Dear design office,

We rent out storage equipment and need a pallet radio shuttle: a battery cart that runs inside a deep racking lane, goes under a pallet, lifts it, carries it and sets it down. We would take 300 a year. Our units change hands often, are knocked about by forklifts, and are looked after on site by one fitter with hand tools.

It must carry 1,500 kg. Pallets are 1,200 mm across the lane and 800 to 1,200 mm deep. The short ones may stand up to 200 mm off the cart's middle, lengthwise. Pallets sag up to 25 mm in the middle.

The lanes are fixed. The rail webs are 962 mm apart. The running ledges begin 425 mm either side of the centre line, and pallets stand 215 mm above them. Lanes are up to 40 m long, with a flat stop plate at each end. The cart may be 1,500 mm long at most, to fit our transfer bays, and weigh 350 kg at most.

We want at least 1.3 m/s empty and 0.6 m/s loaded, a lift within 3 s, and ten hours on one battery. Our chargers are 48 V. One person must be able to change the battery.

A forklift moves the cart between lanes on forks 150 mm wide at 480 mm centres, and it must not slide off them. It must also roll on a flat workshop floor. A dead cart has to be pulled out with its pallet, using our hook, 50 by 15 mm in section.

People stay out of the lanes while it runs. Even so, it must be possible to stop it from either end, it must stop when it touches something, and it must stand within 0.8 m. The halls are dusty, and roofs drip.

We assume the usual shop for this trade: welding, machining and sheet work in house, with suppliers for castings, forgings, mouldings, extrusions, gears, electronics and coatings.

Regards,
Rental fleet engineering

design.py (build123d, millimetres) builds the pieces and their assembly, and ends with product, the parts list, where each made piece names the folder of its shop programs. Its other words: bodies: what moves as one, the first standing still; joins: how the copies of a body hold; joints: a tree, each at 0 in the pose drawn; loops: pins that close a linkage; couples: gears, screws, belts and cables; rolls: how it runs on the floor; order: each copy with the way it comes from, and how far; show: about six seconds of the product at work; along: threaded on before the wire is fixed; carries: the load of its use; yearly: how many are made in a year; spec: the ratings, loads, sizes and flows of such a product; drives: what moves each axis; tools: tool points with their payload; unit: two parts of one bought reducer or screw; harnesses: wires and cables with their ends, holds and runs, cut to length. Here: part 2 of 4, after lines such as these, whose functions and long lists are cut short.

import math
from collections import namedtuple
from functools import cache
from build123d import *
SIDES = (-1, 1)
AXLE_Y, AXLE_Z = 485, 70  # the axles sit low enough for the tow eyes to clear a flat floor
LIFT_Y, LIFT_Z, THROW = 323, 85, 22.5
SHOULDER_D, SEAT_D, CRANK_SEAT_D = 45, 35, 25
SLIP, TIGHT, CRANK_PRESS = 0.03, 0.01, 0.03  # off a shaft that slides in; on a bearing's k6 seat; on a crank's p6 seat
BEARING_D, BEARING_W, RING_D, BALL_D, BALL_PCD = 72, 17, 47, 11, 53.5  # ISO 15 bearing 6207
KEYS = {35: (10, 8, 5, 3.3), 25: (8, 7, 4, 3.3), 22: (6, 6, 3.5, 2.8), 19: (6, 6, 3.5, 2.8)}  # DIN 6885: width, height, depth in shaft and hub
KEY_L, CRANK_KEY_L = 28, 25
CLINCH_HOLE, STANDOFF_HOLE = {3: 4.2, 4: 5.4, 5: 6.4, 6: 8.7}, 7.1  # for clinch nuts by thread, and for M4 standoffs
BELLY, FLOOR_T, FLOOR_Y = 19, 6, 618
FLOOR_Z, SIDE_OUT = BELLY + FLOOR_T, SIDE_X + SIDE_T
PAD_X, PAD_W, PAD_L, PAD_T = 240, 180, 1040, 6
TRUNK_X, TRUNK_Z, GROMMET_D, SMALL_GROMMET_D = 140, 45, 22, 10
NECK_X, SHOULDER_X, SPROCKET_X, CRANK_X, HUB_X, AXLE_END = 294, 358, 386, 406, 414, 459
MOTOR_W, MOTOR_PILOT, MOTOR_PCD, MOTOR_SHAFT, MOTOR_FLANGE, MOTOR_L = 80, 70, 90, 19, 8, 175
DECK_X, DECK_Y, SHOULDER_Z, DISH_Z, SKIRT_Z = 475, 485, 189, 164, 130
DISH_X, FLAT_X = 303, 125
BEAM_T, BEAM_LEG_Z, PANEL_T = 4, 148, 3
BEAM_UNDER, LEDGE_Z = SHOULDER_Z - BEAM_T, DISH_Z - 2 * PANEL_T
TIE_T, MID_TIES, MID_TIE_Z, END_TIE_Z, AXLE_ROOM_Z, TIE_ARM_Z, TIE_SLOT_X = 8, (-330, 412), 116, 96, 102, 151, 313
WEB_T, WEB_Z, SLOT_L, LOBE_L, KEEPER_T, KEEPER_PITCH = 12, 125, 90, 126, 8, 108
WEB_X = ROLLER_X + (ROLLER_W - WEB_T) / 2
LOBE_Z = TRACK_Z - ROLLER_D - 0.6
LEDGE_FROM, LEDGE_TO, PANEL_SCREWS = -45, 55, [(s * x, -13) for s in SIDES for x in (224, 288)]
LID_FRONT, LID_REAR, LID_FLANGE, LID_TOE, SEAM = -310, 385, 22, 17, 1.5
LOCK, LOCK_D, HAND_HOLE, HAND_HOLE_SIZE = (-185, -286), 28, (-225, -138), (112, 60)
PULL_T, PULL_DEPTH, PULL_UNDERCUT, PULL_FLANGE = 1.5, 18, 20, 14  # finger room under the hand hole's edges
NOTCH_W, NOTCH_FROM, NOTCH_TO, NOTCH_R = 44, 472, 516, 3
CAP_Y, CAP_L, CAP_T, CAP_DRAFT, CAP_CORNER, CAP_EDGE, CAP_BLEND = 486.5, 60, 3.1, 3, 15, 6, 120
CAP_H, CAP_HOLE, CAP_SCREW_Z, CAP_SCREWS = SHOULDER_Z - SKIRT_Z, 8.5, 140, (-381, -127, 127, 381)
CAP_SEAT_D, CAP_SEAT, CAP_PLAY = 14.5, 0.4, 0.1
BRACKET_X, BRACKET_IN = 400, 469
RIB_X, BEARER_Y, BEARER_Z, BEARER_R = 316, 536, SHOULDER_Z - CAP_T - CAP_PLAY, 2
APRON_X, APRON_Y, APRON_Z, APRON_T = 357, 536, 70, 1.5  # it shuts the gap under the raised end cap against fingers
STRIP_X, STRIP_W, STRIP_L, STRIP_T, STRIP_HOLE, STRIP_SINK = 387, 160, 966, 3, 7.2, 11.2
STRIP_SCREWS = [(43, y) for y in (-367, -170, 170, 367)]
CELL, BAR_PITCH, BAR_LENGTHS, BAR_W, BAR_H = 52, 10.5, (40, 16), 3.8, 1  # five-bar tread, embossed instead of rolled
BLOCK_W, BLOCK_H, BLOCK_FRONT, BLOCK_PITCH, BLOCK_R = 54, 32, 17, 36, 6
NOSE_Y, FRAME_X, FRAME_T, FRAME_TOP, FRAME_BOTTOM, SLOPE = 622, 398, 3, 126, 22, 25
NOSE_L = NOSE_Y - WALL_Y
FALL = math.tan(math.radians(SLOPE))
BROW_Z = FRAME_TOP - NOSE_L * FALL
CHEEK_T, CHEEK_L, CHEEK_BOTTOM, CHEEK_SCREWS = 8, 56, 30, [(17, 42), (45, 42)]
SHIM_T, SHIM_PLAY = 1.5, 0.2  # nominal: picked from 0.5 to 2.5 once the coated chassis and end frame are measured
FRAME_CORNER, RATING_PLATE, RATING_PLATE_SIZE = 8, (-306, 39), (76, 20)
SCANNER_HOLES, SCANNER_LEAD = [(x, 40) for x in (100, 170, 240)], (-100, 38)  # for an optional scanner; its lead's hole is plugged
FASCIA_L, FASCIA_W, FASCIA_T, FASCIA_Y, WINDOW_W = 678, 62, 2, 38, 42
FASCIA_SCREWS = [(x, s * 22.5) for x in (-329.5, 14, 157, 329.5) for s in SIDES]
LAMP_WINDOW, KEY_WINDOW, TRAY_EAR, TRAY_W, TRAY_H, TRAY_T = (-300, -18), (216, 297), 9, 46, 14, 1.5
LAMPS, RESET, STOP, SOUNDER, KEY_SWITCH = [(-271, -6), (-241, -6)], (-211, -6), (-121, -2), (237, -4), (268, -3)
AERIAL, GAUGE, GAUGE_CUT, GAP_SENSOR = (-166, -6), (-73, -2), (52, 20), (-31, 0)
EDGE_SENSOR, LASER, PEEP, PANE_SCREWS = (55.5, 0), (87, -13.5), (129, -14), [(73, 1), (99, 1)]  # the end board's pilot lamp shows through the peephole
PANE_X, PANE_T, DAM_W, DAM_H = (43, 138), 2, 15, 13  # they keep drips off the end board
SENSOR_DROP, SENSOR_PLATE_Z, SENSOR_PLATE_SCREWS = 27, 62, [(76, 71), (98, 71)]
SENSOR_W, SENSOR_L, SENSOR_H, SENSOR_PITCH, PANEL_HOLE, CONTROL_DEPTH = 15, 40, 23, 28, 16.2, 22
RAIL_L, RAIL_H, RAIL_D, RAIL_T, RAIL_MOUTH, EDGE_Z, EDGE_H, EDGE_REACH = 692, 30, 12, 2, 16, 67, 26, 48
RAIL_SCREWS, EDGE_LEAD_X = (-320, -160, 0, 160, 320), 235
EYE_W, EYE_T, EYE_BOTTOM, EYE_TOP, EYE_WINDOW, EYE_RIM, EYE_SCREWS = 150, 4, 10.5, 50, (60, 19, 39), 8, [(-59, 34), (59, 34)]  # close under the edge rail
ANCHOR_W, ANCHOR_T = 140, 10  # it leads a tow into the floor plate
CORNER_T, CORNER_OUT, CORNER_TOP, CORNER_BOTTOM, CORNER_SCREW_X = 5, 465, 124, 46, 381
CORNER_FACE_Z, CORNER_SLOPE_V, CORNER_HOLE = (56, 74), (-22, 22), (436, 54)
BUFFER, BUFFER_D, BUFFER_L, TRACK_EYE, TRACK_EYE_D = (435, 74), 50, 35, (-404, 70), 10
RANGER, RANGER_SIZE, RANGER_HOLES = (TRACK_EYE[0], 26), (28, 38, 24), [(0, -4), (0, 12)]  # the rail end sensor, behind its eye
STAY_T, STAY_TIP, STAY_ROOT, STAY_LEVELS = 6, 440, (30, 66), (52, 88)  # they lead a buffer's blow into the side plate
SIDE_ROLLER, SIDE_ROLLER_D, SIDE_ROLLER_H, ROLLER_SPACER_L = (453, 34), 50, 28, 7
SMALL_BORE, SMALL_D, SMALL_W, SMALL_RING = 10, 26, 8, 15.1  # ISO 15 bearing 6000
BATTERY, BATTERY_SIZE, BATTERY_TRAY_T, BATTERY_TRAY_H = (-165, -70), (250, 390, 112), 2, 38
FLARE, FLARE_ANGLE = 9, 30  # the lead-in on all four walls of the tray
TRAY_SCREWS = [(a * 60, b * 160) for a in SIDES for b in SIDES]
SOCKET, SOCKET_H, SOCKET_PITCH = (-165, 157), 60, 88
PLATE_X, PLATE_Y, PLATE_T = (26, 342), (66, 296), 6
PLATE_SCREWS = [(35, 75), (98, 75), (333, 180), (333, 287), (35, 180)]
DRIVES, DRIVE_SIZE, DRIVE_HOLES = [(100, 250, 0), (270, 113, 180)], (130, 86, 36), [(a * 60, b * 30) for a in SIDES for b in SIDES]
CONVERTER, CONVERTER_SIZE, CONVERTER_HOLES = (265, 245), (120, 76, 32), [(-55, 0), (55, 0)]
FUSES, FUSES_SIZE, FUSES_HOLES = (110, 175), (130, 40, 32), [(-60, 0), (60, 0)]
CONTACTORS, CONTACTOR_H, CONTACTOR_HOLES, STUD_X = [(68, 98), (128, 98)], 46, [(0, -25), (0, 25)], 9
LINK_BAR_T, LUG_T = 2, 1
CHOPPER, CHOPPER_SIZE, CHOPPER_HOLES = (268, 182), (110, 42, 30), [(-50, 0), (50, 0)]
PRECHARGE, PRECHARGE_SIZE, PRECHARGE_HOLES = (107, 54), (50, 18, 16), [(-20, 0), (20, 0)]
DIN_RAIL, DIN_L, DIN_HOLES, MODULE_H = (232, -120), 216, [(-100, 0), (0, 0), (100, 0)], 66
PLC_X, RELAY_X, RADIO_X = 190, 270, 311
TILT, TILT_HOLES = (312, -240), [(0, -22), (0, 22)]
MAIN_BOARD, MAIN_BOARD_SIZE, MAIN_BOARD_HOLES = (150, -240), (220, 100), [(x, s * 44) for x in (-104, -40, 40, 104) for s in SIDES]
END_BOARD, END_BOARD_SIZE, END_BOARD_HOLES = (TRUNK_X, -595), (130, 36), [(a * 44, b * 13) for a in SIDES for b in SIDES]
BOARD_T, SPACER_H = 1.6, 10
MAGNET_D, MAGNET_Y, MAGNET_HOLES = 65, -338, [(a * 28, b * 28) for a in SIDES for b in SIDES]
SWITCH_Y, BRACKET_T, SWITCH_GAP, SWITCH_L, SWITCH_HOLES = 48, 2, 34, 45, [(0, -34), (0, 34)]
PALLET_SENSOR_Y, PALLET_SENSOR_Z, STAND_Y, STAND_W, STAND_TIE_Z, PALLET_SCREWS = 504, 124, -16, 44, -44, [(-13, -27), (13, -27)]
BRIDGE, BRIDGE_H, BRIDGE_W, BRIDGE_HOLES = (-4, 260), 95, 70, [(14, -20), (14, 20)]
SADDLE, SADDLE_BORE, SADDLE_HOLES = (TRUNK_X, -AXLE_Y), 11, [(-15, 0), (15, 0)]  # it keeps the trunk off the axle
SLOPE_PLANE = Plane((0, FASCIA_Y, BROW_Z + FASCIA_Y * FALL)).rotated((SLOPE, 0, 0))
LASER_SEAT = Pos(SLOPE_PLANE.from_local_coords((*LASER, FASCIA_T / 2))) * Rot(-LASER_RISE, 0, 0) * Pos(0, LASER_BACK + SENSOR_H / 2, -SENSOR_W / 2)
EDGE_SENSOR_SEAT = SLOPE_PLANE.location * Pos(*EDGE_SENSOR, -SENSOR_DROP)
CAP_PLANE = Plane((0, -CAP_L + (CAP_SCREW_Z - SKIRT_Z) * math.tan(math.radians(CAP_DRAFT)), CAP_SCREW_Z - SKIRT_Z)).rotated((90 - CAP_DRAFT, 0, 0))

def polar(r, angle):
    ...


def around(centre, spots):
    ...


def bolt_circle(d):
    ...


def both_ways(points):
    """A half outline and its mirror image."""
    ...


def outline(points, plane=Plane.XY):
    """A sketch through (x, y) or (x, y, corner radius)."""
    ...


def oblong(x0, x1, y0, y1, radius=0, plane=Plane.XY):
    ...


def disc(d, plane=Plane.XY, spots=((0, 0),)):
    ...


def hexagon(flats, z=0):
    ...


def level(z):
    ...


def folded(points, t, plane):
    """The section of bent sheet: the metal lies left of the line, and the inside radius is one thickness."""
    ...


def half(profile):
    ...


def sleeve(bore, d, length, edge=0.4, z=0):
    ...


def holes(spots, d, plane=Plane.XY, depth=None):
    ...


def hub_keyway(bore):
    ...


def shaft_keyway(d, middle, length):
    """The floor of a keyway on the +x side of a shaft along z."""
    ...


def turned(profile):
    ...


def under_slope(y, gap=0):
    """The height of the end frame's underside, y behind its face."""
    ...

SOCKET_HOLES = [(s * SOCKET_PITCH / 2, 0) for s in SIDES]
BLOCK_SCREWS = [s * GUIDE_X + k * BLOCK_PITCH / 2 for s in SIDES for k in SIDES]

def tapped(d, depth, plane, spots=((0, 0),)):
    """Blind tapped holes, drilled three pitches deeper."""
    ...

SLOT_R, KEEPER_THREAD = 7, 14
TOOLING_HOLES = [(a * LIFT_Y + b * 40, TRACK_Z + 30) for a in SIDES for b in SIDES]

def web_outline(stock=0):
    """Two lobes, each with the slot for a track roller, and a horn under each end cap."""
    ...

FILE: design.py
def make_lift_web():
    with BuildPart() as part:
        extrude(web_outline(), WEB_T)
        holes(TOOLING_HOLES, 6.6)
        tapped(6, KEEPER_THREAD, Plane.XZ.offset(-LOBE_Z), [(a * LIFT_Y + b * KEEPER_PITCH / 2, WEB_T / 2) for a in SIDES for b in SIDES])
    return part.part


def make_keeper():
    with BuildPart() as part:
        extrude(oblong(-WEB_T / 2, WEB_T / 2, -LOBE_L / 2, LOBE_L / 2), KEEPER_T)
        holes([(0, s * KEEPER_PITCH / 2) for s in SIDES], 6.6)
    return part.part


def tie_outline(bottom):
    return outline(both_ways([(SHOULDER_X - 2, bottom, 4), (SHOULDER_X - 2, TIE_ARM_Z, 4), (WEB_X, TIE_ARM_Z), (WEB_X, BEAM_UNDER), (TIE_SLOT_X - 0.2, BEAM_UNDER),
                              (TIE_SLOT_X - 0.2, SHOULDER_Z), (DISH_X, SHOULDER_Z), (FLAT_X, DISH_Z), (FLAT_X, LEDGE_Z)]))


def make_mid_tie():
    with BuildPart() as part:
        extrude(tie_outline(MID_TIE_Z), TIE_T)
    return part.part


def make_end_tie():
    with BuildPart() as part:
        extrude(tie_outline(END_TIE_Z), TIE_T)
        extrude(oblong(-NECK_X - 4, NECK_X + 4, AXLE_Z, AXLE_ROOM_Z, 4), TIE_T, mode=Mode.SUBTRACT)
        holes([(x, END_TIE_Z + BLOCK_H / 2) for x in BLOCK_SCREWS], 9)
    return part.part


def horn_slots(y, z=0, beyond=0):
    """Room for the two horns of the tie at y."""
    for s in SIDES:
        extrude(oblong(s * (FLAT_X - 0.5), s * (DISH_X + 1), y - TIE_T / 2 - 0.5 + min(beyond, 0), y + TIE_T / 2 + 0.5 + max(beyond, 0), plane=level(z)), PANEL_T, mode=Mode.SUBTRACT)


def make_ledge():
    with BuildPart() as part:
        extrude(oblong(-DISH_X, DISH_X, LEDGE_FROM, LEDGE_TO), PANEL_T)
        horn_slots(0)
        holes(PANEL_SCREWS, CLINCH_HOLE[5])
        holes([(LOCK[0], LOCK[1] - MID_TIES[0])], CLINCH_HOLE[6])
    return part.part


def deck_panel(end, inner, tie):
    with BuildPart() as part:
        extrude(oblong(SEAM - DISH_X, DISH_X - SEAM, inner + end * SEAM - tie, end * DECK_Y - tie), PANEL_T)
        horn_slots(0)
        horn_slots(end * (DECK_Y - TIE_T / 2) - tie)
        extrude(oblong(-NOTCH_W / 2, NOTCH_W / 2, end * NOTCH_FROM - tie, end * NOTCH_TO - tie, NOTCH_R), PANEL_T, mode=Mode.SUBTRACT)
        holes(PANEL_SCREWS, 5.5)
    return part.part


def make_front_panel():
    return deck_panel(-1, LID_FRONT, MID_TIES[0])


def make_rear_panel():
    return deck_panel(1, LID_REAR, MID_TIES[1])


def make_lid():
    x, front, rear = DISH_X - SEAM, MID_TIES[0] + LEDGE_TO + 5, MID_TIES[1] + LEDGE_FROM - 5
    with BuildPart() as part:
        extrude(folded([(x, -LID_FLANGE), (x, 0), (-x, 0), (-x, -LID_FLANGE)], PANEL_T, Plane.XZ.offset(-rear)), rear - front)
        extrude(oblong(3 * PANEL_T - x, x - 3 * PANEL_T, LID_FRONT, LID_REAR, 3), -PANEL_T)
        for at in (-x, x - PANEL_T):  # toes that hook under the rear ledge
            extrude(outline([(rear, -LID_FLANGE), (rear + LID_TOE, -LID_FLANGE, 5), (rear + LID_TOE, -7.5, 5), (rear, -7.5)], Plane.YZ.offset(at)), PANEL_T)
        with BuildSketch():
            with Locations(HAND_HOLE):
                RectangleRounded(*HAND_HOLE_SIZE, 4)
        extrude(amount=-PANEL_T, mode=Mode.SUBTRACT)
        holes([LOCK], 6.6)
    return part.part


def make_lid_pull():
    y = HAND_HOLE_SIZE[1] / 2 + PULL_UNDERCUT
    with BuildPart() as part:
        extrude(folded(both_ways([(y + PULL_FLANGE, 0), (y, 0), (y, -PULL_DEPTH)]), PULL_T, Plane.YZ), HAND_HOLE_SIZE[0] / 2 + 8, both=True)
    return part.part


def cap_body(wall=0, below=0):
    """Two end caps back to back, as they are formed; with wall, the room inside."""
    lean, seam = math.tan(math.radians(CAP_DRAFT)), 10
    grow, top, low = below * lean - wall, CAP_H - wall, DISH_Z - PANEL_T + CAP_T - SKIRT_Z - wall
    with BuildPart() as part:
        extrude(oblong(-DECK_X - grow, DECK_X + grow, -CAP_L - grow, CAP_L + seam + grow, CAP_CORNER + grow, level(-below)), top + below + 5, taper=CAP_DRAFT)
        dish = both_ways([(FLAT_X, low, CAP_BLEND + wall), (DISH_X, top, CAP_BLEND - wall), (DECK_X + 10, top), (DECK_X + 10, top + 10)])
        extrude(outline(dish, Plane.XZ), 2 * CAP_L, both=True, mode=Mode.SUBTRACT)
        roof = [e for f in part.faces() if f.normal_at().Z > 0.9 for e in f.edges()]
        fillet([e for e in roof if sum(e.is_same(other) for other in roof) == 1], CAP_EDGE - wall)
    return part.part


def make_end_cap():
    with BuildPart() as part:
        add(cap_body())
        add(cap_body(CAP_T, 1), mode=Mode.SUBTRACT)
        split(bisect_by=Plane.XZ, keep=Keep.TOP)
        extrude(oblong(-NOTCH_W / 2, NOTCH_W / 2, CAP_Y - NOTCH_TO, 10, NOTCH_R), CAP_H, mode=Mode.SUBTRACT)
        holes([(x, 0) for x in CAP_SCREWS], CAP_HOLE, CAP_PLANE, 10)
        holes([(x, 0) for x in CAP_SCREWS], CAP_SEAT_D, CAP_PLANE, CAP_SEAT)  # spot faces for the washers
    return part.part


def make_cap_bracket():
    """In the end cap's coordinates."""
    top, lean = LEDGE_Z + PANEL_T - SKIRT_Z, math.tan(math.radians(CAP_DRAFT))
    face = lambda z: ((CAP_T + CAP_PLAY) / math.cos(math.radians(CAP_DRAFT)) - CAP_L + z * lean, z)
    with BuildPart() as part:
        extrude(folded([(CAP_Y - BRACKET_IN, top), face(top), face(1)], PANEL_T, Plane.YZ), BRACKET_X, both=True)
        for s in SIDES:
            extrude(oblong(s * (FLAT_X - 0.5), s * BRACKET_X, CAP_Y - DECK_Y, CAP_L), CAP_H, mode=Mode.SUBTRACT)
        extrude(oblong(-NOTCH_W / 2 - 2, NOTCH_W / 2 + 2, CAP_Y - NOTCH_TO - 2, 0, 3), CAP_H, mode=Mode.SUBTRACT)
        holes([(x, 0) for x in CAP_SCREWS], CLINCH_HOLE[6], CAP_PLANE, 10)
    return part.part


def make_cap_rib():
    foot = LEDGE_Z + PANEL_T
    with BuildPart() as part:
        extrude(outline([(-DECK_Y, foot), (-DECK_Y, BEARER_Z), (-BEARER_Y, BEARER_Z, BEARER_R), (-BEARER_Y, foot, BEARER_R)]), TIE_T)
    return part.part


def make_apron():
    with BuildPart() as part:
        extrude(outline(both_ways([(APRON_X, APRON_Z, 5), (APRON_X, LEDGE_Z)])), APRON_T)
        holes([(x, END_TIE_Z + BLOCK_H / 2) for x in BLOCK_SCREWS], 8)  # for the key that tightens the guide blocks
        holes([(x, CAP_SCREW_Z) for x in CAP_SCREWS[1:3]], 13)
    return part.part


@cache
def tread_bars():
    """(x, y, angle, length) of each bar; a short one stands where a long one would cross the edge or a screw."""
    def fits(middle, way, length):
        spots = [middle + way * (length * k / 8) for k in range(-4, 5)]
        return all(abs(p.X) < STRIP_W / 2 - 7.6 and abs(p.Y) < STRIP_L / 2 - 7.6 and min(math.dist((p.X, p.Y), s) for s in STRIP_SCREWS) > 13.5 for p in spots)
    bars, reach, (long, short) = [], int(STRIP_L / CELL / 2), BAR_LENGTHS
    for i in range(-reach, reach + 1):
        for j in range(i - 3, i + 4):
            angle = 135 if (i + j) % 2 else 45
            way, across, cell = Vector(*polar(1, angle)), Vector(*polar(BAR_PITCH, angle + 90)), Vector(i * CELL, j * CELL).rotate(Axis.Z, 45)
            for middle in (cell + across * k for k in range(-2, 3)):
                tries = [(middle, long), *[(middle + way * (s * (long - short) / 2), short) for s in SIDES]]
                bars += [(p.X, p.Y, angle, length) for p, length in tries if fits(p, way, length)][:1]
    return bars


def make_chequer_strip():
    bars = []
    for length in BAR_LENGTHS:
        with BuildPart() as bar:
            with BuildSketch():
                SlotOverall(length + 2 * BAR_H, BAR_W + 2 * BAR_H)
            extrude(amount=BAR_H, taper=45)
        bars += [bar.solid().moved(Location((x, y), angle)) for x, y, angle, size in tread_bars() if size == length]
    with BuildPart() as part:
        extrude(oblong(-STRIP_W / 2, STRIP_W / 2, -STRIP_L / 2, STRIP_L / 2), STRIP_T)
        with Locations(*[(x, y, STRIP_T) for x, y in STRIP_SCREWS]):
            CounterSinkHole(STRIP_HOLE / 2, STRIP_SINK / 2, counter_sink_angle=90)
    return part.solid().fuse(*[b.moved(Pos(0, 0, STRIP_T)) for b in bars], glue=True).cut(*bars)


# ---------------------------------------------------------------- end modules
def tray_posts(window):
    return [(window[0] - TRAY_EAR, 0), (window[1] + TRAY_EAR, 0)]


def make_end_frame():
    with BuildPart() as part:
        extrude(folded([(NOSE_L, FRAME_TOP), (0, BROW_Z), (0, FRAME_BOTTOM)], FRAME_T, Plane.YZ), FRAME_X, both=True)
        for x0, x1 in ((LAMP_WINDOW[0] - 19, LAMP_WINDOW[1] + 19), (PANE_X[0] - 2, PANE_X[1] + 2), (KEY_WINDOW[0] - 19, KEY_WINDOW[1] + 19)):
            extrude(oblong(x0, x1, -TRAY_W / 2 - 1, TRAY_W / 2 + 1, 2, SLOPE_PLANE), -FRAME_T, mode=Mode.SUBTRACT)
        extrude(oblong(LAMP_WINDOW[1], KEY_WINDOW[0], -15, 15, plane=SLOPE_PLANE), -FRAME_T, mode=Mode.SUBTRACT)  # open over all of the end board's plugs
        extrude(eye_window(Plane.XZ), -FRAME_T, mode=Mode.SUBTRACT)
        fillet([e for e in part.edges().filter_by(Axis.Y).group_by(Axis.Z)[0] if abs(e.center().X) > EYE_W], FRAME_CORNER)
        holes(FASCIA_SCREWS, CLINCH_HOLE[4], SLOPE_PLANE, 5)
        holes([(s * CORNER_SCREW_X, v) for s in SIDES for v in CORNER_SLOPE_V], CLINCH_HOLE[6], SLOPE_PLANE, 5)
        holes([(s * CORNER_SCREW_X, z) for s in SIDES for z in CORNER_FACE_Z], CLINCH_HOLE[6], Plane.XZ, 5)
        holes([(x, EDGE_Z) for x in RAIL_SCREWS], CLINCH_HOLE[5], Plane.XZ, 5)
        holes([(EDGE_LEAD_X, EDGE_Z), SCANNER_LEAD], SMALL_GROMMET_D, Plane.XZ, 5)
        holes(EYE_SCREWS, 9, Plane.XZ, 5)
        holes(SCANNER_HOLES, 6.6, Plane.XZ, 5)
    return part.part


def make_cheek():
    with BuildPart() as part:
        extrude(outline([(FRAME_T, CHEEK_BOTTOM), (CHEEK_L, CHEEK_BOTTOM, 4), (CHEEK_L, under_slope(CHEEK_L)), (FRAME_T, under_slope(FRAME_T), 5)]), CHEEK_T)
        holes(CHEEK_SCREWS, 8)
    return part.part


def make_cheek_shim():
    with BuildPart() as part:
        extrude(oblong(2 * FRAME_T, CHEEK_L - 2, CHEEK_BOTTOM + 2, 2 * CHEEK_SCREWS[0][1] - CHEEK_BOTTOM - 2, 3), SHIM_T)
        holes(CHEEK_SCREWS, 9)
    return part.part


def make_rating_plate():
    with BuildPart() as part:
        with BuildSketch():
            RectangleRounded(*RATING_PLATE_SIZE, 2)
        extrude(amount=0.5)
    return part.part


def make_fascia():
    w, x = WINDOW_W / 2, EDGE_SENSOR[0]
    with BuildPart() as part:
        extrude(oblong(-FASCIA_L / 2, FASCIA_L / 2, -FASCIA_W / 2, FASCIA_W / 2, 3), FASCIA_T)
        for window in (LAMP_WINDOW, KEY_WINDOW):
            extrude(oblong(*window, -w, w, 2), FASCIA_T, mode=Mode.SUBTRACT)
        extrude(outline([(x - 8, -w), (LASER[0] + 22, -w), (LASER[0] + 22, SENSOR_W - w), (x + 8, SENSOR_W - w), (x + 8, w), (x - 8, w)]), FASCIA_T, mode=Mode.SUBTRACT)
        holes([PEEP], 7)
        holes(FASCIA_SCREWS + tray_posts(LAMP_WINDOW) + tray_posts(KEY_WINDOW) + PANE_SCREWS, 4.5)
    return part.part


def tray_section(window):
    return folded([(-TRAY_W / 2, 0), (-TRAY_W / 2, -TRAY_H), (TRAY_W / 2, -TRAY_H), (TRAY_W / 2, 0)], TRAY_T, Plane.YZ.offset(window[0] - TRAY_EAR - 8))


ALONG, ACROSS = [(s * SENSOR_PITCH / 2, 0) for s in SIDES], [(0, s * SENSOR_PITCH / 2) for s in SIDES]


def make_lamp_tray():
    with BuildPart() as part:
        extrude(tray_section(LAMP_WINDOW), LAMP_WINDOW[1] - LAMP_WINDOW[0] + 2 * TRAY_EAR + 16)
        holes([*LAMPS, RESET, STOP], PANEL_HOLE)
        holes(tray_posts(LAMP_WINDOW), STANDOFF_HOLE)
        holes([AERIAL, GAP_SENSOR], 10)
        holes(around(AERIAL, ALONG), CLINCH_HOLE[3])
        holes(around(GAP_SENSOR, ACROSS), 3.4)
        with BuildSketch():
            with Locations(GAUGE):
                Rectangle(*GAUGE_CUT)
        extrude(amount=-TRAY_H, mode=Mode.SUBTRACT)
    return part.part


def make_key_tray():
    with BuildPart() as part:
        extrude(tray_section(KEY_WINDOW), KEY_WINDOW[1] - KEY_WINDOW[0] + 2 * TRAY_EAR + 16)
        holes([SOUNDER, KEY_SWITCH], PANEL_HOLE)
        holes(tray_posts(KEY_WINDOW), STANDOFF_HOLE)
    return part.part


def make_tray_dam():
    """It shuts a tray's inner end, so that the tray drains away from the end board."""
    with BuildPart() as part:
        extrude(oblong(-DAM_W / 2, DAM_W / 2, TRAY_T - TRAY_W / 2, TRAY_W / 2 - TRAY_T), DAM_H)
        holes([(0, 0)], STANDOFF_HOLE)
    return part.part


def make_sensor_pane():
    with BuildPart() as part:
        extrude(oblong(*PANE_X, -TRAY_W / 2, TRAY_W / 2, 2), PANE_T)
        holes(PANE_SCREWS, 4.5)
    return part.part


def make_sensor_plate():
    """On the end wall, with a shelf for the pallet edge sensor and one that aims the laser."""
    t, gap = BRACKET_T, (EDGE_SENSOR[0] + 9, LASER[0] - SENSOR_L / 2 + 1)
    with BuildPart() as part:
        for seat, reach, x0, x1 in ((EDGE_SENSOR_SEAT, SENSOR_L / 2, EDGE_SENSOR[0] - 9, gap[0]), (LASER_SEAT, SENSOR_H / 2, gap[1], 2 * LASER[0] - gap[1])):
            tip, way = (seat * Pos(0, -reach, 0)).position, Plane(seat).y_dir
            heel = (NOSE_L, tip.Z + (NOSE_L - tip.Y) * way.Z / way.Y)
            extrude(folded([(NOSE_L, SENSOR_PLATE_Z), heel, (tip.Y, tip.Z)], t, Plane.YZ.offset(x0)), x1 - x0)
            holes([(0, 0)], 8, Plane(seat), t + 1)
        extrude(oblong(*gap, SENSOR_PLATE_Z, SENSOR_PLATE_Z + 18, plane=Plane.XZ.offset(-NOSE_L)), t)
        holes(ACROSS, 3.4, Plane(EDGE_SENSOR_SEAT), t + 1)
        holes(ALONG, 3.4, Plane(LASER_SEAT), t + 1)
        holes(SENSOR_PLATE_SCREWS, 5.5, Plane.XZ.offset(-NOSE_L), t)
    return part.part


RAIL_SECTION = both_ways([(RAIL_H / 2, 0), (RAIL_H / 2, RAIL_D), (RAIL_MOUTH / 2, RAIL_D), (RAIL_MOUTH / 2, RAIL_D - RAIL_T), (RAIL_H / 2 - RAIL_T, RAIL_D - RAIL_T), (RAIL_H / 2 - RAIL_T, RAIL_T)])


def make_edge_rail():
    with BuildPart() as part:
        extrude(outline(RAIL_SECTION, Plane.YZ), RAIL_L / 2, both=True)
        holes([(x, 0) for x in RAIL_SCREWS], 5.5)
        holes([(EDGE_LEAD_X, 0)], SMALL_GROMMET_D)
    return part.part


def make_safety_edge():
    r, neck, foot = EDGE_H / 2, RAIL_MOUTH / 2, RAIL_D - RAIL_T
    with BuildPart() as part:
        extrude(outline(both_ways([(neck - 2, 5.5), (neck + 0.8, foot), (neck, foot), (neck, RAIL_D), (r, RAIL_D), (r, EDGE_REACH, r - 1)]), Plane.YZ), RAIL_L / 2, both=True)
        extrude(oblong(3 - r, r - 3, RAIL_D + 4, EDGE_REACH - 3, r - 4, Plane.YZ), RAIL_L / 2 - 3, both=True, mode=Mode.SUBTRACT)
    return part.part


def eye_window(plane=Plane.XY):
    w, low, high = EYE_WINDOW
    return oblong(-w / 2, w / 2, low, high, 2, plane)


def make_tow_eye():
    with BuildPart() as part:
        extrude(outline(both_ways([(EYE_W / 2, EYE_BOTTOM, 10), (EYE_W / 2, EYE_TOP, 4)])), EYE_T)
        extrude(eye_window(), EYE_T, mode=Mode.SUBTRACT)
        holes(EYE_SCREWS, 9)
    return part.part


def make_eye_rim():
    w, low, high = EYE_WINDOW
    with BuildPart() as part:
        extrude(oblong(-w / 2 - EYE_RIM, w / 2 + EYE_RIM, low - EYE_RIM, high + EYE_RIM, 4), EYE_RIM)
        extrude(eye_window(), EYE_RIM, mode=Mode.SUBTRACT)
    return part.part


def make_tow_anchor():
    with BuildPart() as part:
        extrude(outline(both_ways([(ANCHOR_W / 2, FLOOR_Z), (ANCHOR_W / 2, EYE_TOP, 4)])), ANCHOR_T)
        extrude(eye_window(), ANCHOR_T, mode=Mode.SUBTRACT)
        holes(EYE_SCREWS, 8)
    return part.part


def make_buffer_stay():
    (near, far), clear = STAY_ROOT, FRAME_X + 2
    with BuildPart() as part:
        extrude(outline([(SIDE_OUT, near), (clear - 10, near, 4), (clear, near - 14, 4), (clear, 0), (STAY_TIP, 0), (STAY_TIP, 4), (clear, far, 8), (SIDE_OUT, far)]), STAY_T)
        holes([(-x, y) for x, y in around(RANGER, RANGER_HOLES)], 4.5)
    return part.part


def corner_bracket(side):
    t, split_x = CORNER_T, FRAME_X + CORNER_T
    brow = lambda y: (y, BROW_Z + y * FALL)
    with BuildPart() as part:
        extrude(folded([(0, CORNER_BOTTOM), brow(0), brow(NOSE_L - 5)], t, Plane.YZ.offset(SIDE_OUT)), FRAME_X - SIDE_OUT)
        extrude(folded([(0, CORNER_BOTTOM), (0, CORNER_TOP - t), (NOSE_L - 3, CORNER_TOP - t)], t, Plane.YZ.offset(split_x)), CORNER_OUT - split_x)
        extrude(oblong(FRAME_X, split_x, CORNER_BOTTOM, BROW_Z - 7, plane=Plane.XZ), t)
        holes([(FRAME_X + t / 2, BROW_Z - 7)], t, Plane.XZ)
        extrude(outline([(CORNER_OUT, 48), (CORNER_OUT, NOSE_L), (CORNER_OUT - 18, NOSE_L)]), CORNER_TOP, mode=Mode.SUBTRACT)
        holes([SIDE_ROLLER], SMALL_BORE + 0.1)
        holes([CORNER_HOLE], 5.5)
        holes([BUFFER], 11, Plane.XZ)
        holes([(CORNER_SCREW_X, z) for z in CORNER_FACE_Z], 6.6, Plane.XZ)
        holes([(CORNER_SCREW_X, v) for v in CORNER_SLOPE_V], 6.6, SLOPE_PLANE, 5)
        if side < 0:
            mirror(about=Plane.YZ, mode=Mode.REPLACE)
            holes([TRACK_EYE], TRACK_EYE_D, Plane.XZ)
    return part.part


def make_left_corner_bracket():
    return corner_bracket(-1)


def make_right_corner_bracket():
    return corner_bracket(1)


_h, _land, _seat = SIDE_ROLLER_H / 2, ROLLER_SPACER_L / 2, SMALL_D - 0.08
GUIDE_ROLLER = [(_seat, -_h, 0.6), (SIDE_ROLLER_D, -_h, 2), (SIDE_ROLLER_D, _h, 2), (_seat, _h, 0.6), (_seat, _land), (22, _land), (22, -_land), (_seat, -_land)]
ROLLER_SPACER = sleeve(SMALL_BORE + 0.2, 14, ROLLER_SPACER_L, 0.3)


def make_guide_roller():
    return turned(GUIDE_ROLLER)


def make_roller_spacer():
    return turned(ROLLER_SPACER)


# ---------------------------------------------------------------- mounts for the electrics
def make_battery_tray():
    t, h, rim = BATTERY_TRAY_T, BATTERY_TRAY_H, BATTERY_TRAY_H + FLARE / math.tan(math.radians(FLARE_ANGLE))
    x, y = BATTERY_SIZE[0] / 2 + t + 0.5, BATTERY_SIZE[1] / 2 + t + 0.5
    with BuildPart() as part:
        for wall, reach, plane in ((x, y, Plane.XZ), (y, x, Plane.YZ)):
            extrude(folded(both_ways([(-wall - FLARE, rim), (-wall, h), (-wall, 0)]), t, plane), reach - 4 * t, both=True)
        holes(TRAY_SCREWS, 5.5)
    return part.part


POWER_SCREWS = [*[p for d in DRIVES for p in around(d, DRIVE_HOLES)], *around(CONVERTER, CONVERTER_HOLES), *around(FUSES, FUSES_HOLES),
                *[p for c in CONTACTORS for p in around(c, CONTACTOR_HOLES)], *around(CHOPPER, CHOPPER_HOLES), *around(PRECHARGE, PRECHARGE_HOLES)]


def make_drive_plate():
    with BuildPart() as part:
        extrude(oblong(*PLATE_X, *PLATE_Y, 5), PLATE_T)
        extrude(oblong(PRECHARGE[0] - 30, PRECHARGE[0] + 30, PRECHARGE[1] - 10, PLATE_Y[1], 5), PLATE_T)
        holes(PLATE_SCREWS, 5.5)
        holes(POWER_SCREWS, 4)
    return part.part


def make_control_plate():
    with BuildPart() as part:
        extrude(oblong(*PLATE_X, -PLATE_Y[1], -PLATE_Y[0], 5), PLATE_T)
        holes([(x, -y) for x, y in PLATE_SCREWS], 5.5)
        holes(around(DIN_RAIL, DIN_HOLES) + around(TILT, TILT_HOLES), 4)
        holes(around(MAIN_BOARD, MAIN_BOARD_HOLES), 3)
    return part.part


def make_switch_bracket():
    top = LIFT_Z - FLOOR_Z + 14
    with BuildPart() as part:
        extrude(folded([(-SWITCH_Y, top), (-SWITCH_Y, 0), (SWITCH_Y, 0), (SWITCH_Y, top)], BRACKET_T, Plane.YZ), 15, both=True)
        holes([(0, LIFT_Z - FLOOR_Z)], 12.5, Plane.XZ)
        holes(SWITCH_HOLES, 5.5)
    return part.part


def make_sensor_bracket():
    t, foot = BRACKET_T, FLOOR_Z + BRACKET_T - PALLET_SENSOR_Z
    with BuildPart() as part:
        extrude(folded([(10, 0), (STAND_Y - t, 0), (STAND_Y - t, foot), (PALLET_SCREWS[0][1] - 7, foot)], t, Plane.YZ), STAND_W / 2, both=True)
        holes(ALONG, 3.4)
        holes(PALLET_SCREWS, 5.5)
        holes([(STAND_W / 2 - 7, STAND_TIE_Z)], 6, Plane.XZ)  # for a cable tie
    return part.part


def make_cable_bridge():
    with BuildPart() as part:
        extrude(folded([(-32, BRIDGE_H - BRACKET_T), (0, BRIDGE_H - BRACKET_T), (0, 0), (24, 0)], BRACKET_T, Plane.XZ), BRIDGE_W / 2, both=True)
        holes(BRIDGE_HOLES, 5.5)
    return part.part


def make_link_bar():
    pitch = CONTACTORS[1][0] - CONTACTORS[0][0] - 2 * STUD_X
    with BuildPart() as part:
        with BuildSketch():
            SlotCenterToCenter(pitch, 12)
        extrude(amount=LINK_BAR_T)
        holes([(s * pitch / 2, 0) for s in SIDES], 5.5)
    return part.part


# ---------------------------------------------------------------- circuit boards
SHARED = ["+24V_FIELD", "GND", "RESET", "FAULT", "RUN", "SOUND", "GAUGE"]
LOOPS, INPUTS = ["STOP1", "STOP2", "KEY"], ["BUMPER_A", "BUMPER_B", "GAP", "EDGE", "LASER", "RAIL", "PALLET"]


def trunk_pins(k):
    """The stop and key loops run through the front end (A to B) and then through the rear end (B to C)."""
    return [*SHARED, *[f"{net}_{c}" for net in LOOPS for c in "ABC"[k - 1:k + 1]], *[f"{net}{k}" for net in INPUTS]]


# Kind, middle on the board, the way the mouth faces in degrees (None: upward), nets from pin 1 on
END_SOCKETS = {
    "J1": ("Micro-Fit", (0, 12), 90, [*trunk_pins(1)[:-len(INPUTS)], *INPUTS]),
    "J2": ("Micro-Fit", (-59, 0), 180, ["FAULT", "GND", "RUN", "GND", "+24V_END", "RESET", "STOP1_A", "STOP1_B", "STOP2_A", "STOP2_B", "+24V_END", "GND", "GAUGE", "+24V_END", "GND", "GAP"]),
    "J3": ("Micro-Fit", (59, 0), 0, ["SOUND", "GND", "KEY_A", "KEY_B"]),
    "J4": ("XH", (29, 9), None, ["BUMPER_A", "BUMPER_B"]),
    **{ref: ("XH", place, None, ["+24V_END", "GND", net]) for ref, place, net in [("J5", (-29, 9), "PALLET"), ("J6", (-29, -10), "RAIL"), ("J7", (12, -10), "EDGE"), ("J8", (29, -10), "LASER")]},
}
DRIVE_PINS, SAFE_PINS = ["+24V_DRIVES", "GND", "CAN_H", "CAN_L"], ["STO1", "STO2", "+24V_BRAKES"]
MAIN_SOCKETS = {
    "J1": ("Micro-Fit", (-72, 44), 90, ["+24V", "+24V", "GND", "GND", "KEY_A", "KEY_C", "COIL1", "GND", "RESET", "COIL2", "GND", "START", *DRIVE_PINS, *DRIVE_PINS, "CAN_H", "CAN_L"]),
    "J2": ("Micro-Fit", (TRUNK_X - MAIN_BOARD[0], -44), 270, trunk_pins(1)),
    "J3": ("Micro-Fit", (-104, 0), 180, trunk_pins(2)),
    "J4": ("IDC", (PLC_X - MAIN_BOARD[0], 22), None, ["+24V_LOGIC", "+24V_LOGIC", "GND", "GND", "CAN_H", "CAN_L", *SHARED[2:], *[f"{net}{k}" for k in (2, 1) for net in INPUTS[2:]],
                                                       "LIFT_UP", "LIFT_DOWN", "MAGNETS", "TILT", "SAFE"]),
    "J5": ("Micro-Fit", (76, 30), None, ["STOP1_A", "STOP1_C", "STOP2_A", "STOP2_C", "BUMPER_A1", "BUMPER_B1", "BUMPER_A2", "BUMPER_B2"]),
    "J6": ("Micro-Fit", (76, 5), None, ["+24V_LOGIC", "GND", "START", "COIL1", "COIL2", "SAFE", "+24V_DRIVES", *SAFE_PINS]),
    "J7": ("XH", (100, 22), None, ["+24V_LOGIC", "GND"]),
    "J8": ("XH", (-78, -44), 270, ["+24V_FIELD", "MAGNET1"]),
    "J9": ("XH", (22, -44), 270, ["+24V_FIELD", "MAGNET2"]),
    "J10": ("XH", (-56, -44), 270, ["+24V_FIELD", "GND", "LIFT_UP"]),
    "J11": ("XH", (-75, 0), None, ["+24V_FIELD", "GND", "LIFT_DOWN"]),
    "J12": ("XH", (95, -20), None, ["+24V_FIELD", "GND", "TILT"]),
    "J13": ("Micro-Fit", (-15, 20), None, [*SAFE_PINS, *SAFE_PINS]),
}


def board(size, spots, sockets):
    with BuildPart() as part:
        extrude(oblong(-size[0] / 2, size[0] / 2, -size[1] / 2, size[1] / 2), BOARD_T)
        holes(spots, 3.2)
        for kind, middle, turn, pins in sockets.values():
            if kind == "Micro-Fit" and turn is not None:  # pegs of the angled Molex 43045 headers
                span = max(0.75 * len(pins) - 3.66, 0)
                holes(sorted({(1.73, s * span) for s in SIDES}), 3, Plane(Location(middle, turn)))
    return part.part


def make_interface_board():
    return board(MAIN_BOARD_SIZE, MAIN_BOARD_HOLES, MAIN_SOCKETS)


def make_end_board():
    return board(END_BOARD_SIZE, END_BOARD_HOLES, END_SOCKETS)


# ---------------------------------------------------------------- standard parts
def shank(d, length):
    return [(0, -length), (d, -length, min(0.12 * d, 0.6))]


@cache
def cap_screw(d, length):  # ISO 4762
    head, key = {3: (5.5, 2.5), 4: (7, 3), 5: (8.5, 4), 6: (10, 5), 8: (13, 6), 10: (16, 8)}[d]
    with BuildPart() as part:
        revolve(half([*shank(d, length), (d, 0), (head, 0), (head, d, d / 10), (0, d)]), Axis.Z)
        extrude(hexagon(key, d), -0.55 * d, mode=Mode.SUBTRACT)
    return part.part


@cache
def button_screw(d, length):  # ISO 7380
    (head, key), h = {3: (5.7, 2), 4: (7.6, 2.5), 5: (9.5, 3), 6: (10.5, 4), 8: (14, 5)}[d], 0.55 * d
    with BuildPart() as part:
        with BuildSketch(Plane.XZ):
            with BuildLine():
                Polyline((0.62 * key, h), (0, h), (0, -length), (0.4 * d, -length), (d / 2, 0.1 * d - length), (d / 2, 0), (head / 2, 0), (head / 2, 0.15 * h))
                RadiusArc((head / 2, 0.15 * h), (0.62 * key, h), -0.6 * head)
            make_face()
        revolve(axis=Axis.Z)
        extrude(hexagon(key, h), -0.6 * h, mode=Mode.SUBTRACT)
    return part.part


@cache
def countersunk_screw(d, length):  # ISO 10642
    with BuildPart() as part:
        revolve(half([*shank(d, length), (d, -0.62 * d), (2.24 * d, 0), (0, 0)]), Axis.Z)
        extrude(hexagon(0.6 * d), -0.44 * d, mode=Mode.SUBTRACT)
    return part.part


def make_travel_gearbox_screw():  # ISO 4017 M6x20: a spanner reaches it behind the chain
    with BuildPart() as part:
        revolve(half([*shank(6, 20), (6, 0), (0, 0)]), Axis.Z)
        extrude(hexagon(10), 4)
    return part.part


def make_shoulder_screw():  # ISO 7379 10x40, M8
    with BuildPart() as part:
        revolve(half([*shank(8, 53), (8, -40), (SMALL_BORE - 0.02, -40, 0.3), (SMALL_BORE - 0.02, 0), (16, 0), (16, 7, 0.8), (0, 7)]), Axis.Z)
        extrude(hexagon(5, 7), -4, mode=Mode.SUBTRACT)
    return part.part

@cache
def nut(d, flats, h, collar=0):
    with BuildPart() as part:
        extrude(hexagon(flats), h)
        revolve(half([(d, 0), (flats, 0), (1.2 * flats, 0.07 * flats), (1.2 * flats, h - 0.07 * flats), (flats, h), (d, h)]), Axis.Z, mode=Mode.INTERSECT)
        if collar:
            revolve(half([(d, h), (0.94 * flats, h), (0.8 * flats, h + collar), (d, h + collar)]), Axis.Z)
    return part.part


@cache
def ring(bore, d, h):
    with BuildPart() as part:
        extrude(disc(d), h)
        holes([(0, 0)], bore)
    return part.part


def clinch_nut(d):
    hole, (body, h) = CLINCH_HOLE[d], {3: (6.3, 1.5), 4: (7.9, 2), 5: (8.7, 2), 6: (11, 4)}[d]
    return turned([(d, -0.9), (hole, -0.9), (hole, 0), (body, 0), (body, h), (d, h)])


def make_bearing_outer_ring():  # with its seals, and its row of balls as one ring
    with BuildPart() as part:
        revolve(half(sleeve(RING_D + 0.6, BEARING_D, BEARING_W, 1)), Axis.Z)
        revolve(disc(BALL_D - 0.3, Plane.XZ, [(BALL_PCD / 2, BEARING_W / 2)]), Axis.Z)
    return part.part


def make_bearing_inner_ring():
    with BuildPart() as part:
        revolve(half(sleeve(SEAT_D, RING_D, BEARING_W, 1)), Axis.Z)
        revolve(disc(BALL_D, Plane.XZ, [(BALL_PCD / 2, BEARING_W / 2)]), Axis.Z, mode=Mode.SUBTRACT)
    return part.part


def make_key():  # DIN 6885 A
    with BuildPart() as part:
        extrude(shaft_keyway(SEAT_D, 0, KEY_L), KEYS[SEAT_D][1])
    return part.part


def make_crank_key():  # DIN 6885 AB
    w, h, _, _ = KEYS[CRANK_SEAT_D]
    with BuildPart() as part:
        extrude(shaft_keyway(CRANK_SEAT_D, w / 2, CRANK_KEY_L + w), h)
        split(bisect_by=level(CRANK_KEY_L / 2), keep=Keep.BOTTOM)
    return part.part


def grommet(hole, wall):
    bore = 0.55 * hole
    return turned([(bore, -2), (hole - 1, -2), (hole + 1.6, 0), (hole, 0), (hole, wall), (hole + 5, wall), (hole + 5, wall + 2, 1), (bore, wall + 2)])


def make_blanking_plug():
    d = SMALL_GROMMET_D
    return turned([(0, -FRAME_T - 2), (d - 1, -FRAME_T - 2), (d + 1.6, -FRAME_T), (d, -FRAME_T), (d, 0), (d + 4, 0), (d + 4, 1.5, 1), (0, 1.5)])


def make_board_spacer():
    with BuildPart() as part:
        extrude(hexagon(5.5), SPACER_H)
        extrude(disc(3), -4.5)
        holes([(0, 0)], 3, level(SPACER_H), 7)
    return part.part


TIE_MOUNT_H = 6


def make_tie_mount():
    with BuildPart() as part:
        extrude(oblong(-9.5, 9.5, -9.5, 9.5, 2), 2)
        extrude(oblong(-5, 5, -3, 3), TIE_MOUNT_H)
        extrude(oblong(-2.5, 2.5, -3, 3, plane=level(2)), 2.2, mode=Mode.SUBTRACT)
    return part.part


def make_cable_saddle():
    r, t = SADDLE_BORE / 2, BRACKET_T
    with BuildPart() as part:
        extrude(outline(both_ways([(r, SADDLE_BORE, r - 1), (r, 0), (21, 0), (21, t), (r + t, t), (r + t, SADDLE_BORE + t, r + t - 1)]), Plane.XZ), 7, both=True)
        holes(SADDLE_HOLES, 5.5)
    return part.part


def make_buffer():
    return turned([*shank(10, 20), (10, 0), (BUFFER_D, 0), (BUFFER_D, BUFFER_L, 1.5), (0, BUFFER_L)])


def make_lid_lock():
    with BuildPart() as part:
        revolve(half([*shank(6, 12), (6, 0), (LOCK_D, 0), (LOCK_D, 2), (LOCK_D - 8, 5), (0, 5)]), Axis.Z)
        extrude(oblong(-1, 1, -8, 8, plane=level(2)), 3, mode=Mode.SUBTRACT)
    return part.part


# ---------------------------------------------------------------- bought units
ADAPTER_L, COLLAR_D, CLAMP, CLAMP_SEAT = 30, 35, (-14, 14), 4


def gearbox_case(d, length, pilot, pcd, screw, **_):
    back = ADAPTER_L - length
    with BuildPart() as part:
        revolve(half([(0, 4), (pilot - SLIP, 4, 0.5), (pilot - SLIP, 0), (d, 0, 1), (d, -34), (d - 3, -35), (d - 3, back + 11), (d, back + 10), (d, back, 2), (0, back)]), Axis.Z)
        extrude(oblong(-MOTOR_W / 2, MOTOR_W / 2, -MOTOR_W / 2, MOTOR_W / 2, 6, level(back)), -ADAPTER_L)
        revolve(half([(0, 4), (COLLAR_D + 0.06, 4), (COLLAR_D + 0.06, -30), (d - 24, -30), (d - 24, back + 10), (40.06, back + 10), (40.06, 4 - length),
                      (MOTOR_PILOT, 4 - length), (MOTOR_PILOT, -length), (0, -length)]), Axis.Z, mode=Mode.SUBTRACT)
        holes(bolt_circle(pcd), screw, depth=16)
        holes(bolt_circle(MOTOR_PCD), 6, level(-length), 15)
        extrude(disc(10, Plane.XZ, [(CLAMP[0], CLAMP[1] - length)]), MOTOR_W, mode=Mode.SUBTRACT)  # for the key that tightens the clamping hub
    return part.part


def gearbox_output(d, length, shaft, collar, seat, tap, tap_depth, **_):
    back, tip = ADAPTER_L - length + 11, collar + seat
    with BuildPart() as part:
        revolve(half([(0, tip), (shaft - SLIP, tip, 0.8), (shaft - SLIP, collar), (COLLAR_D, collar), (COLLAR_D, -30.1), (d - 26, -30.1), (d - 26, back), (0, back)]), Axis.Z)
        extrude(shaft_keyway(shaft, collar + seat / 2, seat - 4), KEYS[shaft][1])
        holes([(0, 0)], tap, level(tip), tap_depth)  # DIN 332 DR
    return part.part


def gearbox_input(length, **_):
    with BuildPart() as part:
        revolve(half([(0, 36), (MOTOR_SHAFT, 36), (MOTOR_SHAFT, 5, 0.5), (40, 5), (40, ADAPTER_L + 10.5), (0, ADAPTER_L + 10.5)]), Axis.Z)
        extrude(hub_keyway(MOTOR_SHAFT), 36, mode=Mode.SUBTRACT)
        extrude(oblong(-21, 0, -0.75, 0.75), 30, mode=Mode.SUBTRACT)
        holes([CLAMP], 4, Plane.XZ)
        extrude(disc(4.5, Plane.XZ, [CLAMP]), 20, mode=Mode.SUBTRACT)
        extrude(disc(7.6, Plane.XZ.offset(CLAMP_SEAT), [CLAMP]), 20, mode=Mode.SUBTRACT)
    return part.part


def outlets(length):
    """Where the power, brake and encoder leads leave a motor's top: across it, and behind the flange."""
    return [(15, 35), (0, length - 55), (-15, length - 18)]


def motor_stator(length):
    w = MOTOR_W / 2
    with BuildPart() as part:
        extrude(oblong(-w, w, -w, w, 6), 32 - length)
        extrude(disc(17, level(-MOTOR_FLANGE), bolt_circle(MOTOR_PCD + 5)), -length, mode=Mode.SUBTRACT)
        extrude(disc(24, level(-MOTOR_FLANGE), bolt_circle(MOTOR_PCD + 18)), -length, mode=Mode.SUBTRACT)
        revolve(half([(0, 32 - length), (76, 32 - length), (76, -length, 3), (0, -length)]), Axis.Z)
        revolve(half([(0, 0), (MOTOR_PILOT - SLIP, 0), (MOTOR_PILOT - SLIP, 3, 0.5), (0, 3)]), Axis.Z)
        for y, back in outlets(length):
            extrude(oblong(y - 7, y + 7, -back - 9, -back + 9, 2, Plane.YZ.offset(w - 12)), 24)
        revolve(half([(0, 3), (20.06, 3), (20.06, -15), (43, -15), (43, 70 - length), (12.06, 70 - length), (12.06, 8 - length), (0, 8 - length)]), Axis.Z, mode=Mode.SUBTRACT)
        holes(bolt_circle(MOTOR_PCD), 6.6)
        extrude(hexagon(8, -length), 4, mode=Mode.SUBTRACT)  # in the screw plug over the rotor's hexagon
    return part.part


def motor_rotor(length):
    with BuildPart() as part:
        revolve(half([(0, 35), (MOTOR_SHAFT, 35, 0.8), (MOTOR_SHAFT, 3), (20, 3), (20, -15.1), (42, -15.1), (42, 70.1 - length), (12, 70.1 - length), (12, 10 - length), (0, 10 - length)]), Axis.Z)
        extrude(shaft_keyway(MOTOR_SHAFT, 20, 25), KEYS[MOTOR_SHAFT][1])
        extrude(hexagon(6, 10 - length), 12, mode=Mode.SUBTRACT)  # for the key that turns a dead lift by hand
    return part.part


def make_battery():
    (w, length, h), nose = BATTERY_SIZE, SOCKET[1] - BATTERY[1]
    seat = SOCKET_H - BATTERY_TRAY_T + 1
    with BuildPart() as part:
        extrude(oblong(-w / 2, w / 2, -length / 2, length / 2, 8, level(4)), h - 4)
        extrude(oblong(-45, 45, 0, nose + 20, 8, level(seat)), h - seat)
        fillet(part.faces().sort_by(Axis.Z)[-1].edges(), 3)
        for s in SIDES:  # skids, and grips sunk in the top
            extrude(oblong(s * 85, s * 115, 10 - length / 2, length / 2 - 10, 5), 4)
            extrude(oblong(-55, 55, s * 110, s * 170, 8, level(h - 28)), 28, mode=Mode.SUBTRACT)
            extrude(disc(12, Plane.YZ, [(s * 140, h - 7)]), 55, both=True)
        extrude(disc(8, level(seat), [(-18, nose), (18, nose)]), -18)
        extrude(disc(3, level(seat), [(-4, nose), (4, nose)]), -12)
    return part.part


def make_battery_socket():
    with BuildPart() as part:
        extrude(oblong(-52, 52, -18, 18, 4), 5)
        extrude(oblong(-35, 35, -18, 18, 4), SOCKET_H)
        with Locations(*[(s * 18, 0, SOCKET_H) for s in SIDES]):
            CounterSinkHole(4, 6, 20)
        holes([(-4, 0), (4, 0)], 3, level(SOCKET_H), 14)
        holes(SOCKET_HOLES, 5.5)
    return part.part


FOOT_T = 5


def flanged_case(size, spots):
    """A case on a base whose two ends take screws."""
    x, y, h = size[0] / 2, size[1] / 2, size[2]
    extrude(oblong(-x, x, -y, y, 3), FOOT_T)
    extrude(oblong(10 - x, x - 10, -y, y, 3), h)
    holes(spots, 4.5)


DRIVE_PORTS = dict(supply=(-10, -28, 24), control=(36, -28, 30), encoder=(-38, 28, 16), brake=(-8, 28, 12), motor=(32, 28, 30))  # x, y, width
PORT_H = 4


def ports(spots, h):
    for x, y, w in spots:
        extrude(oblong(x - w / 2, x + w / 2, y - 6, y + 6, plane=level(h)), PORT_H)


def make_servo_drive():
    with BuildPart() as part:
        flanged_case(DRIVE_SIZE, DRIVE_HOLES)
        ports(DRIVE_PORTS.values(), DRIVE_SIZE[2])
        with BuildSketch(level(DRIVE_SIZE[2])):
            with GridLocations(8, 0, 12, 1):
                Rectangle(4, 28)
        extrude(amount=-6, mode=Mode.SUBTRACT)
    return part.part


CONVERTER_PORTS = dict(supply=(-32, 24, 14), out=(-30, -24, 24))


def make_converter():
    with BuildPart() as part:
        flanged_case(CONVERTER_SIZE, CONVERTER_HOLES)
        ports(CONVERTER_PORTS.values(), CONVERTER_SIZE[2])
        with BuildSketch(level(CONVERTER_SIZE[2])):
            with Locations((16, 0)), GridLocations(7, 0, 8, 1):
                Rectangle(4, CONVERTER_SIZE[1])
        extrude(amount=-8, mode=Mode.SUBTRACT)
    return part.part


FUSE_PORTS = dict(battery=(-42, 12, 22), out=(-48, -12, 10), switched=(27, -12, 10), travel=(-14, 12, 22), converter=(14, 12, 14), lift=(42, 12, 22), chopper=(45, -12, 14))


def make_fuse_block():
    with BuildPart() as part:
        flanged_case(FUSES_SIZE, FUSES_HOLES)
        ports(FUSE_PORTS.values(), FUSES_SIZE[2])
        for x in (-26, 2):  # blade fuses
            extrude(oblong(x - 9.5, x + 9.5, -14.5, -9.5, 1, level(FUSES_SIZE[2])), 9)
    return part.part


CHOPPER_PORTS = dict(supply=(-30, 0, 14))


def make_brake_chopper():
    with BuildPart() as part:
        flanged_case(CHOPPER_SIZE, CHOPPER_HOLES)
        ports(CHOPPER_PORTS.values(), CHOPPER_SIZE[2])
        with BuildSketch(level(CHOPPER_SIZE[2])):
            with Locations((12, 0)), GridLocations(7, 0, 8, 1):
                Rectangle(4, CHOPPER_SIZE[1])
        extrude(amount=-8, mode=Mode.SUBTRACT)
    return part.part


def make_precharge_resistor():
    with BuildPart() as part:
        flanged_case(PRECHARGE_SIZE, PRECHARGE_HOLES)
    return part.part


def make_contactor():
    with BuildPart() as part:
        extrude(oblong(-8, 8, -30, 30, 5), FOOT_T)
        revolve(half([(0, 0), (38, 0), (38, CONTACTOR_H - 2, 1.5), (0, CONTACTOR_H - 2)]), Axis.Z)
        extrude(disc(11, spots=[(s * STUD_X, 0) for s in SIDES]), CONTACTOR_H)
        extrude(disc(5, spots=[(s * STUD_X, 0) for s in SIDES]), CONTACTOR_H + 9)
        holes(CONTACTOR_HOLES, 4.5)
    return part.part


def make_din_rail():  # EN 60715, 35 x 7.5
    with BuildPart() as part:
        extrude(outline(both_ways([(13.5, 0), (13.5, 6.5), (17.5, 6.5), (17.5, 7.5), (12.5, 7.5), (12.5, 1)]), Plane.YZ), DIN_L / 2, both=True)
        holes(DIN_HOLES, 4.5)
    return part.part


STEP_H = MODULE_H - 10
PLC_PORTS = dict(io=(0, -35, 40), network=(35, 35, 16))
RELAY_PORTS = dict(inputs=(0, -35, 32), outputs=(0, 35, 40))
RADIO_PORTS = dict(supply=(0, -35, 10), network=(0, 35, 16))


def din_module(width, sockets):
    """A case that clips on the rail, with a terminal step at each side."""
    with BuildPart() as part:
        extrude(outline(both_ways([(17.5, 7.5), (17.5, 6.5), (16.9, 6.5), (18, 2), (19.2, 2), (19.2, 16), (21, 16), (21, 3), (45, 3), (45, STEP_H),
                                   (24, STEP_H), (24, MODULE_H, 2)]), Plane.YZ), width / 2, both=True)
        ports(sockets.values(), STEP_H)
        extrude(oblong(5 - width / 2, width / 2 - 5, -14, 14, 2, level(MODULE_H)), -0.6, mode=Mode.SUBTRACT)
    return part.part


def make_tilt_sensor():
    with BuildPart() as part:
        extrude(oblong(-12, 12, -28, 28, 5), FOOT_T)
        extrude(oblong(-18, 18, -16, 16, 3), 22)
        holes(TILT_HOLES, 4.5)
    return part.part


def make_fork_magnet():
    face = -FLOOR_T - PAD_T
    with BuildPart() as part:
        revolve(half([(0, face), (30, face), (30, face + 1), (54, face + 1), (54, face), (MAGNET_D, face, 0.8), (MAGNET_D, 24, 2), (0, 24)]), Axis.Z)
        extrude(oblong(-35, 35, -35, 35, 7), 5)
        holes(MAGNET_HOLES, 5.5)
    return part.part


def make_lift_switch():
    return turned([(0, 0), (12, 0, 0.4), (12, 5 - SWITCH_L), (10, 5 - SWITCH_L), (10, -SWITCH_L), (0, -SWITCH_L)])


def make_rail_end_sensor():
    w, length, h = RANGER_SIZE
    with BuildPart() as part:
        extrude(oblong(-w / 2, w / 2, -length / 2, length / 2, 2), h)
        holes([(0, h / 2)], TRACK_EYE_D - 1, Plane.XZ.offset(length / 2), 1)
        holes(RANGER_HOLES, 4, depth=8)
    return part.part


def make_laser_sensor():
    with BuildPart() as part:
        extrude(oblong(-SENSOR_L / 2, SENSOR_L / 2, -SENSOR_H / 2, SENSOR_H / 2, 2), SENSOR_W)
        holes([(s * 4, SENSOR_W / 2) for s in SIDES], 6, Plane.XZ.offset(SENSOR_H / 2), 1)
        holes(ALONG, 3, depth=6)
    return part.part


def box_sensor(width, height):
    with BuildPart() as part:
        extrude(oblong(-SENSOR_L / 2, SENSOR_L / 2, -width / 2, width / 2, 2), height)
        holes([(-9, 0), (9, 0)], 10, level(height), 1)
        holes(ALONG, 3, depth=6)
    return part.part


def control_body():
    """The M16 x 1 neck and contact block of a panel control."""
    revolve(half([(0, 0), (16, 0), (16, -9), (14, -9), (14, -CONTROL_DEPTH, 0.5), (0, -CONTROL_DEPTH)]), Axis.Z)


def make_lamp():
    with BuildPart() as part:
        extrude(disc(19), 11)
        fillet(part.edges().sort_by(Axis.Z)[-1], 6)
        control_body()
    return part.part


def make_reset_button():
    with BuildPart() as part:
        revolve(half([(0, 0), (20, 0), (20, 8, 1), (14, 8), (14, 6), (13, 6), (13, 10, 1), (0, 10)]), Axis.Z)
        control_body()
    return part.part
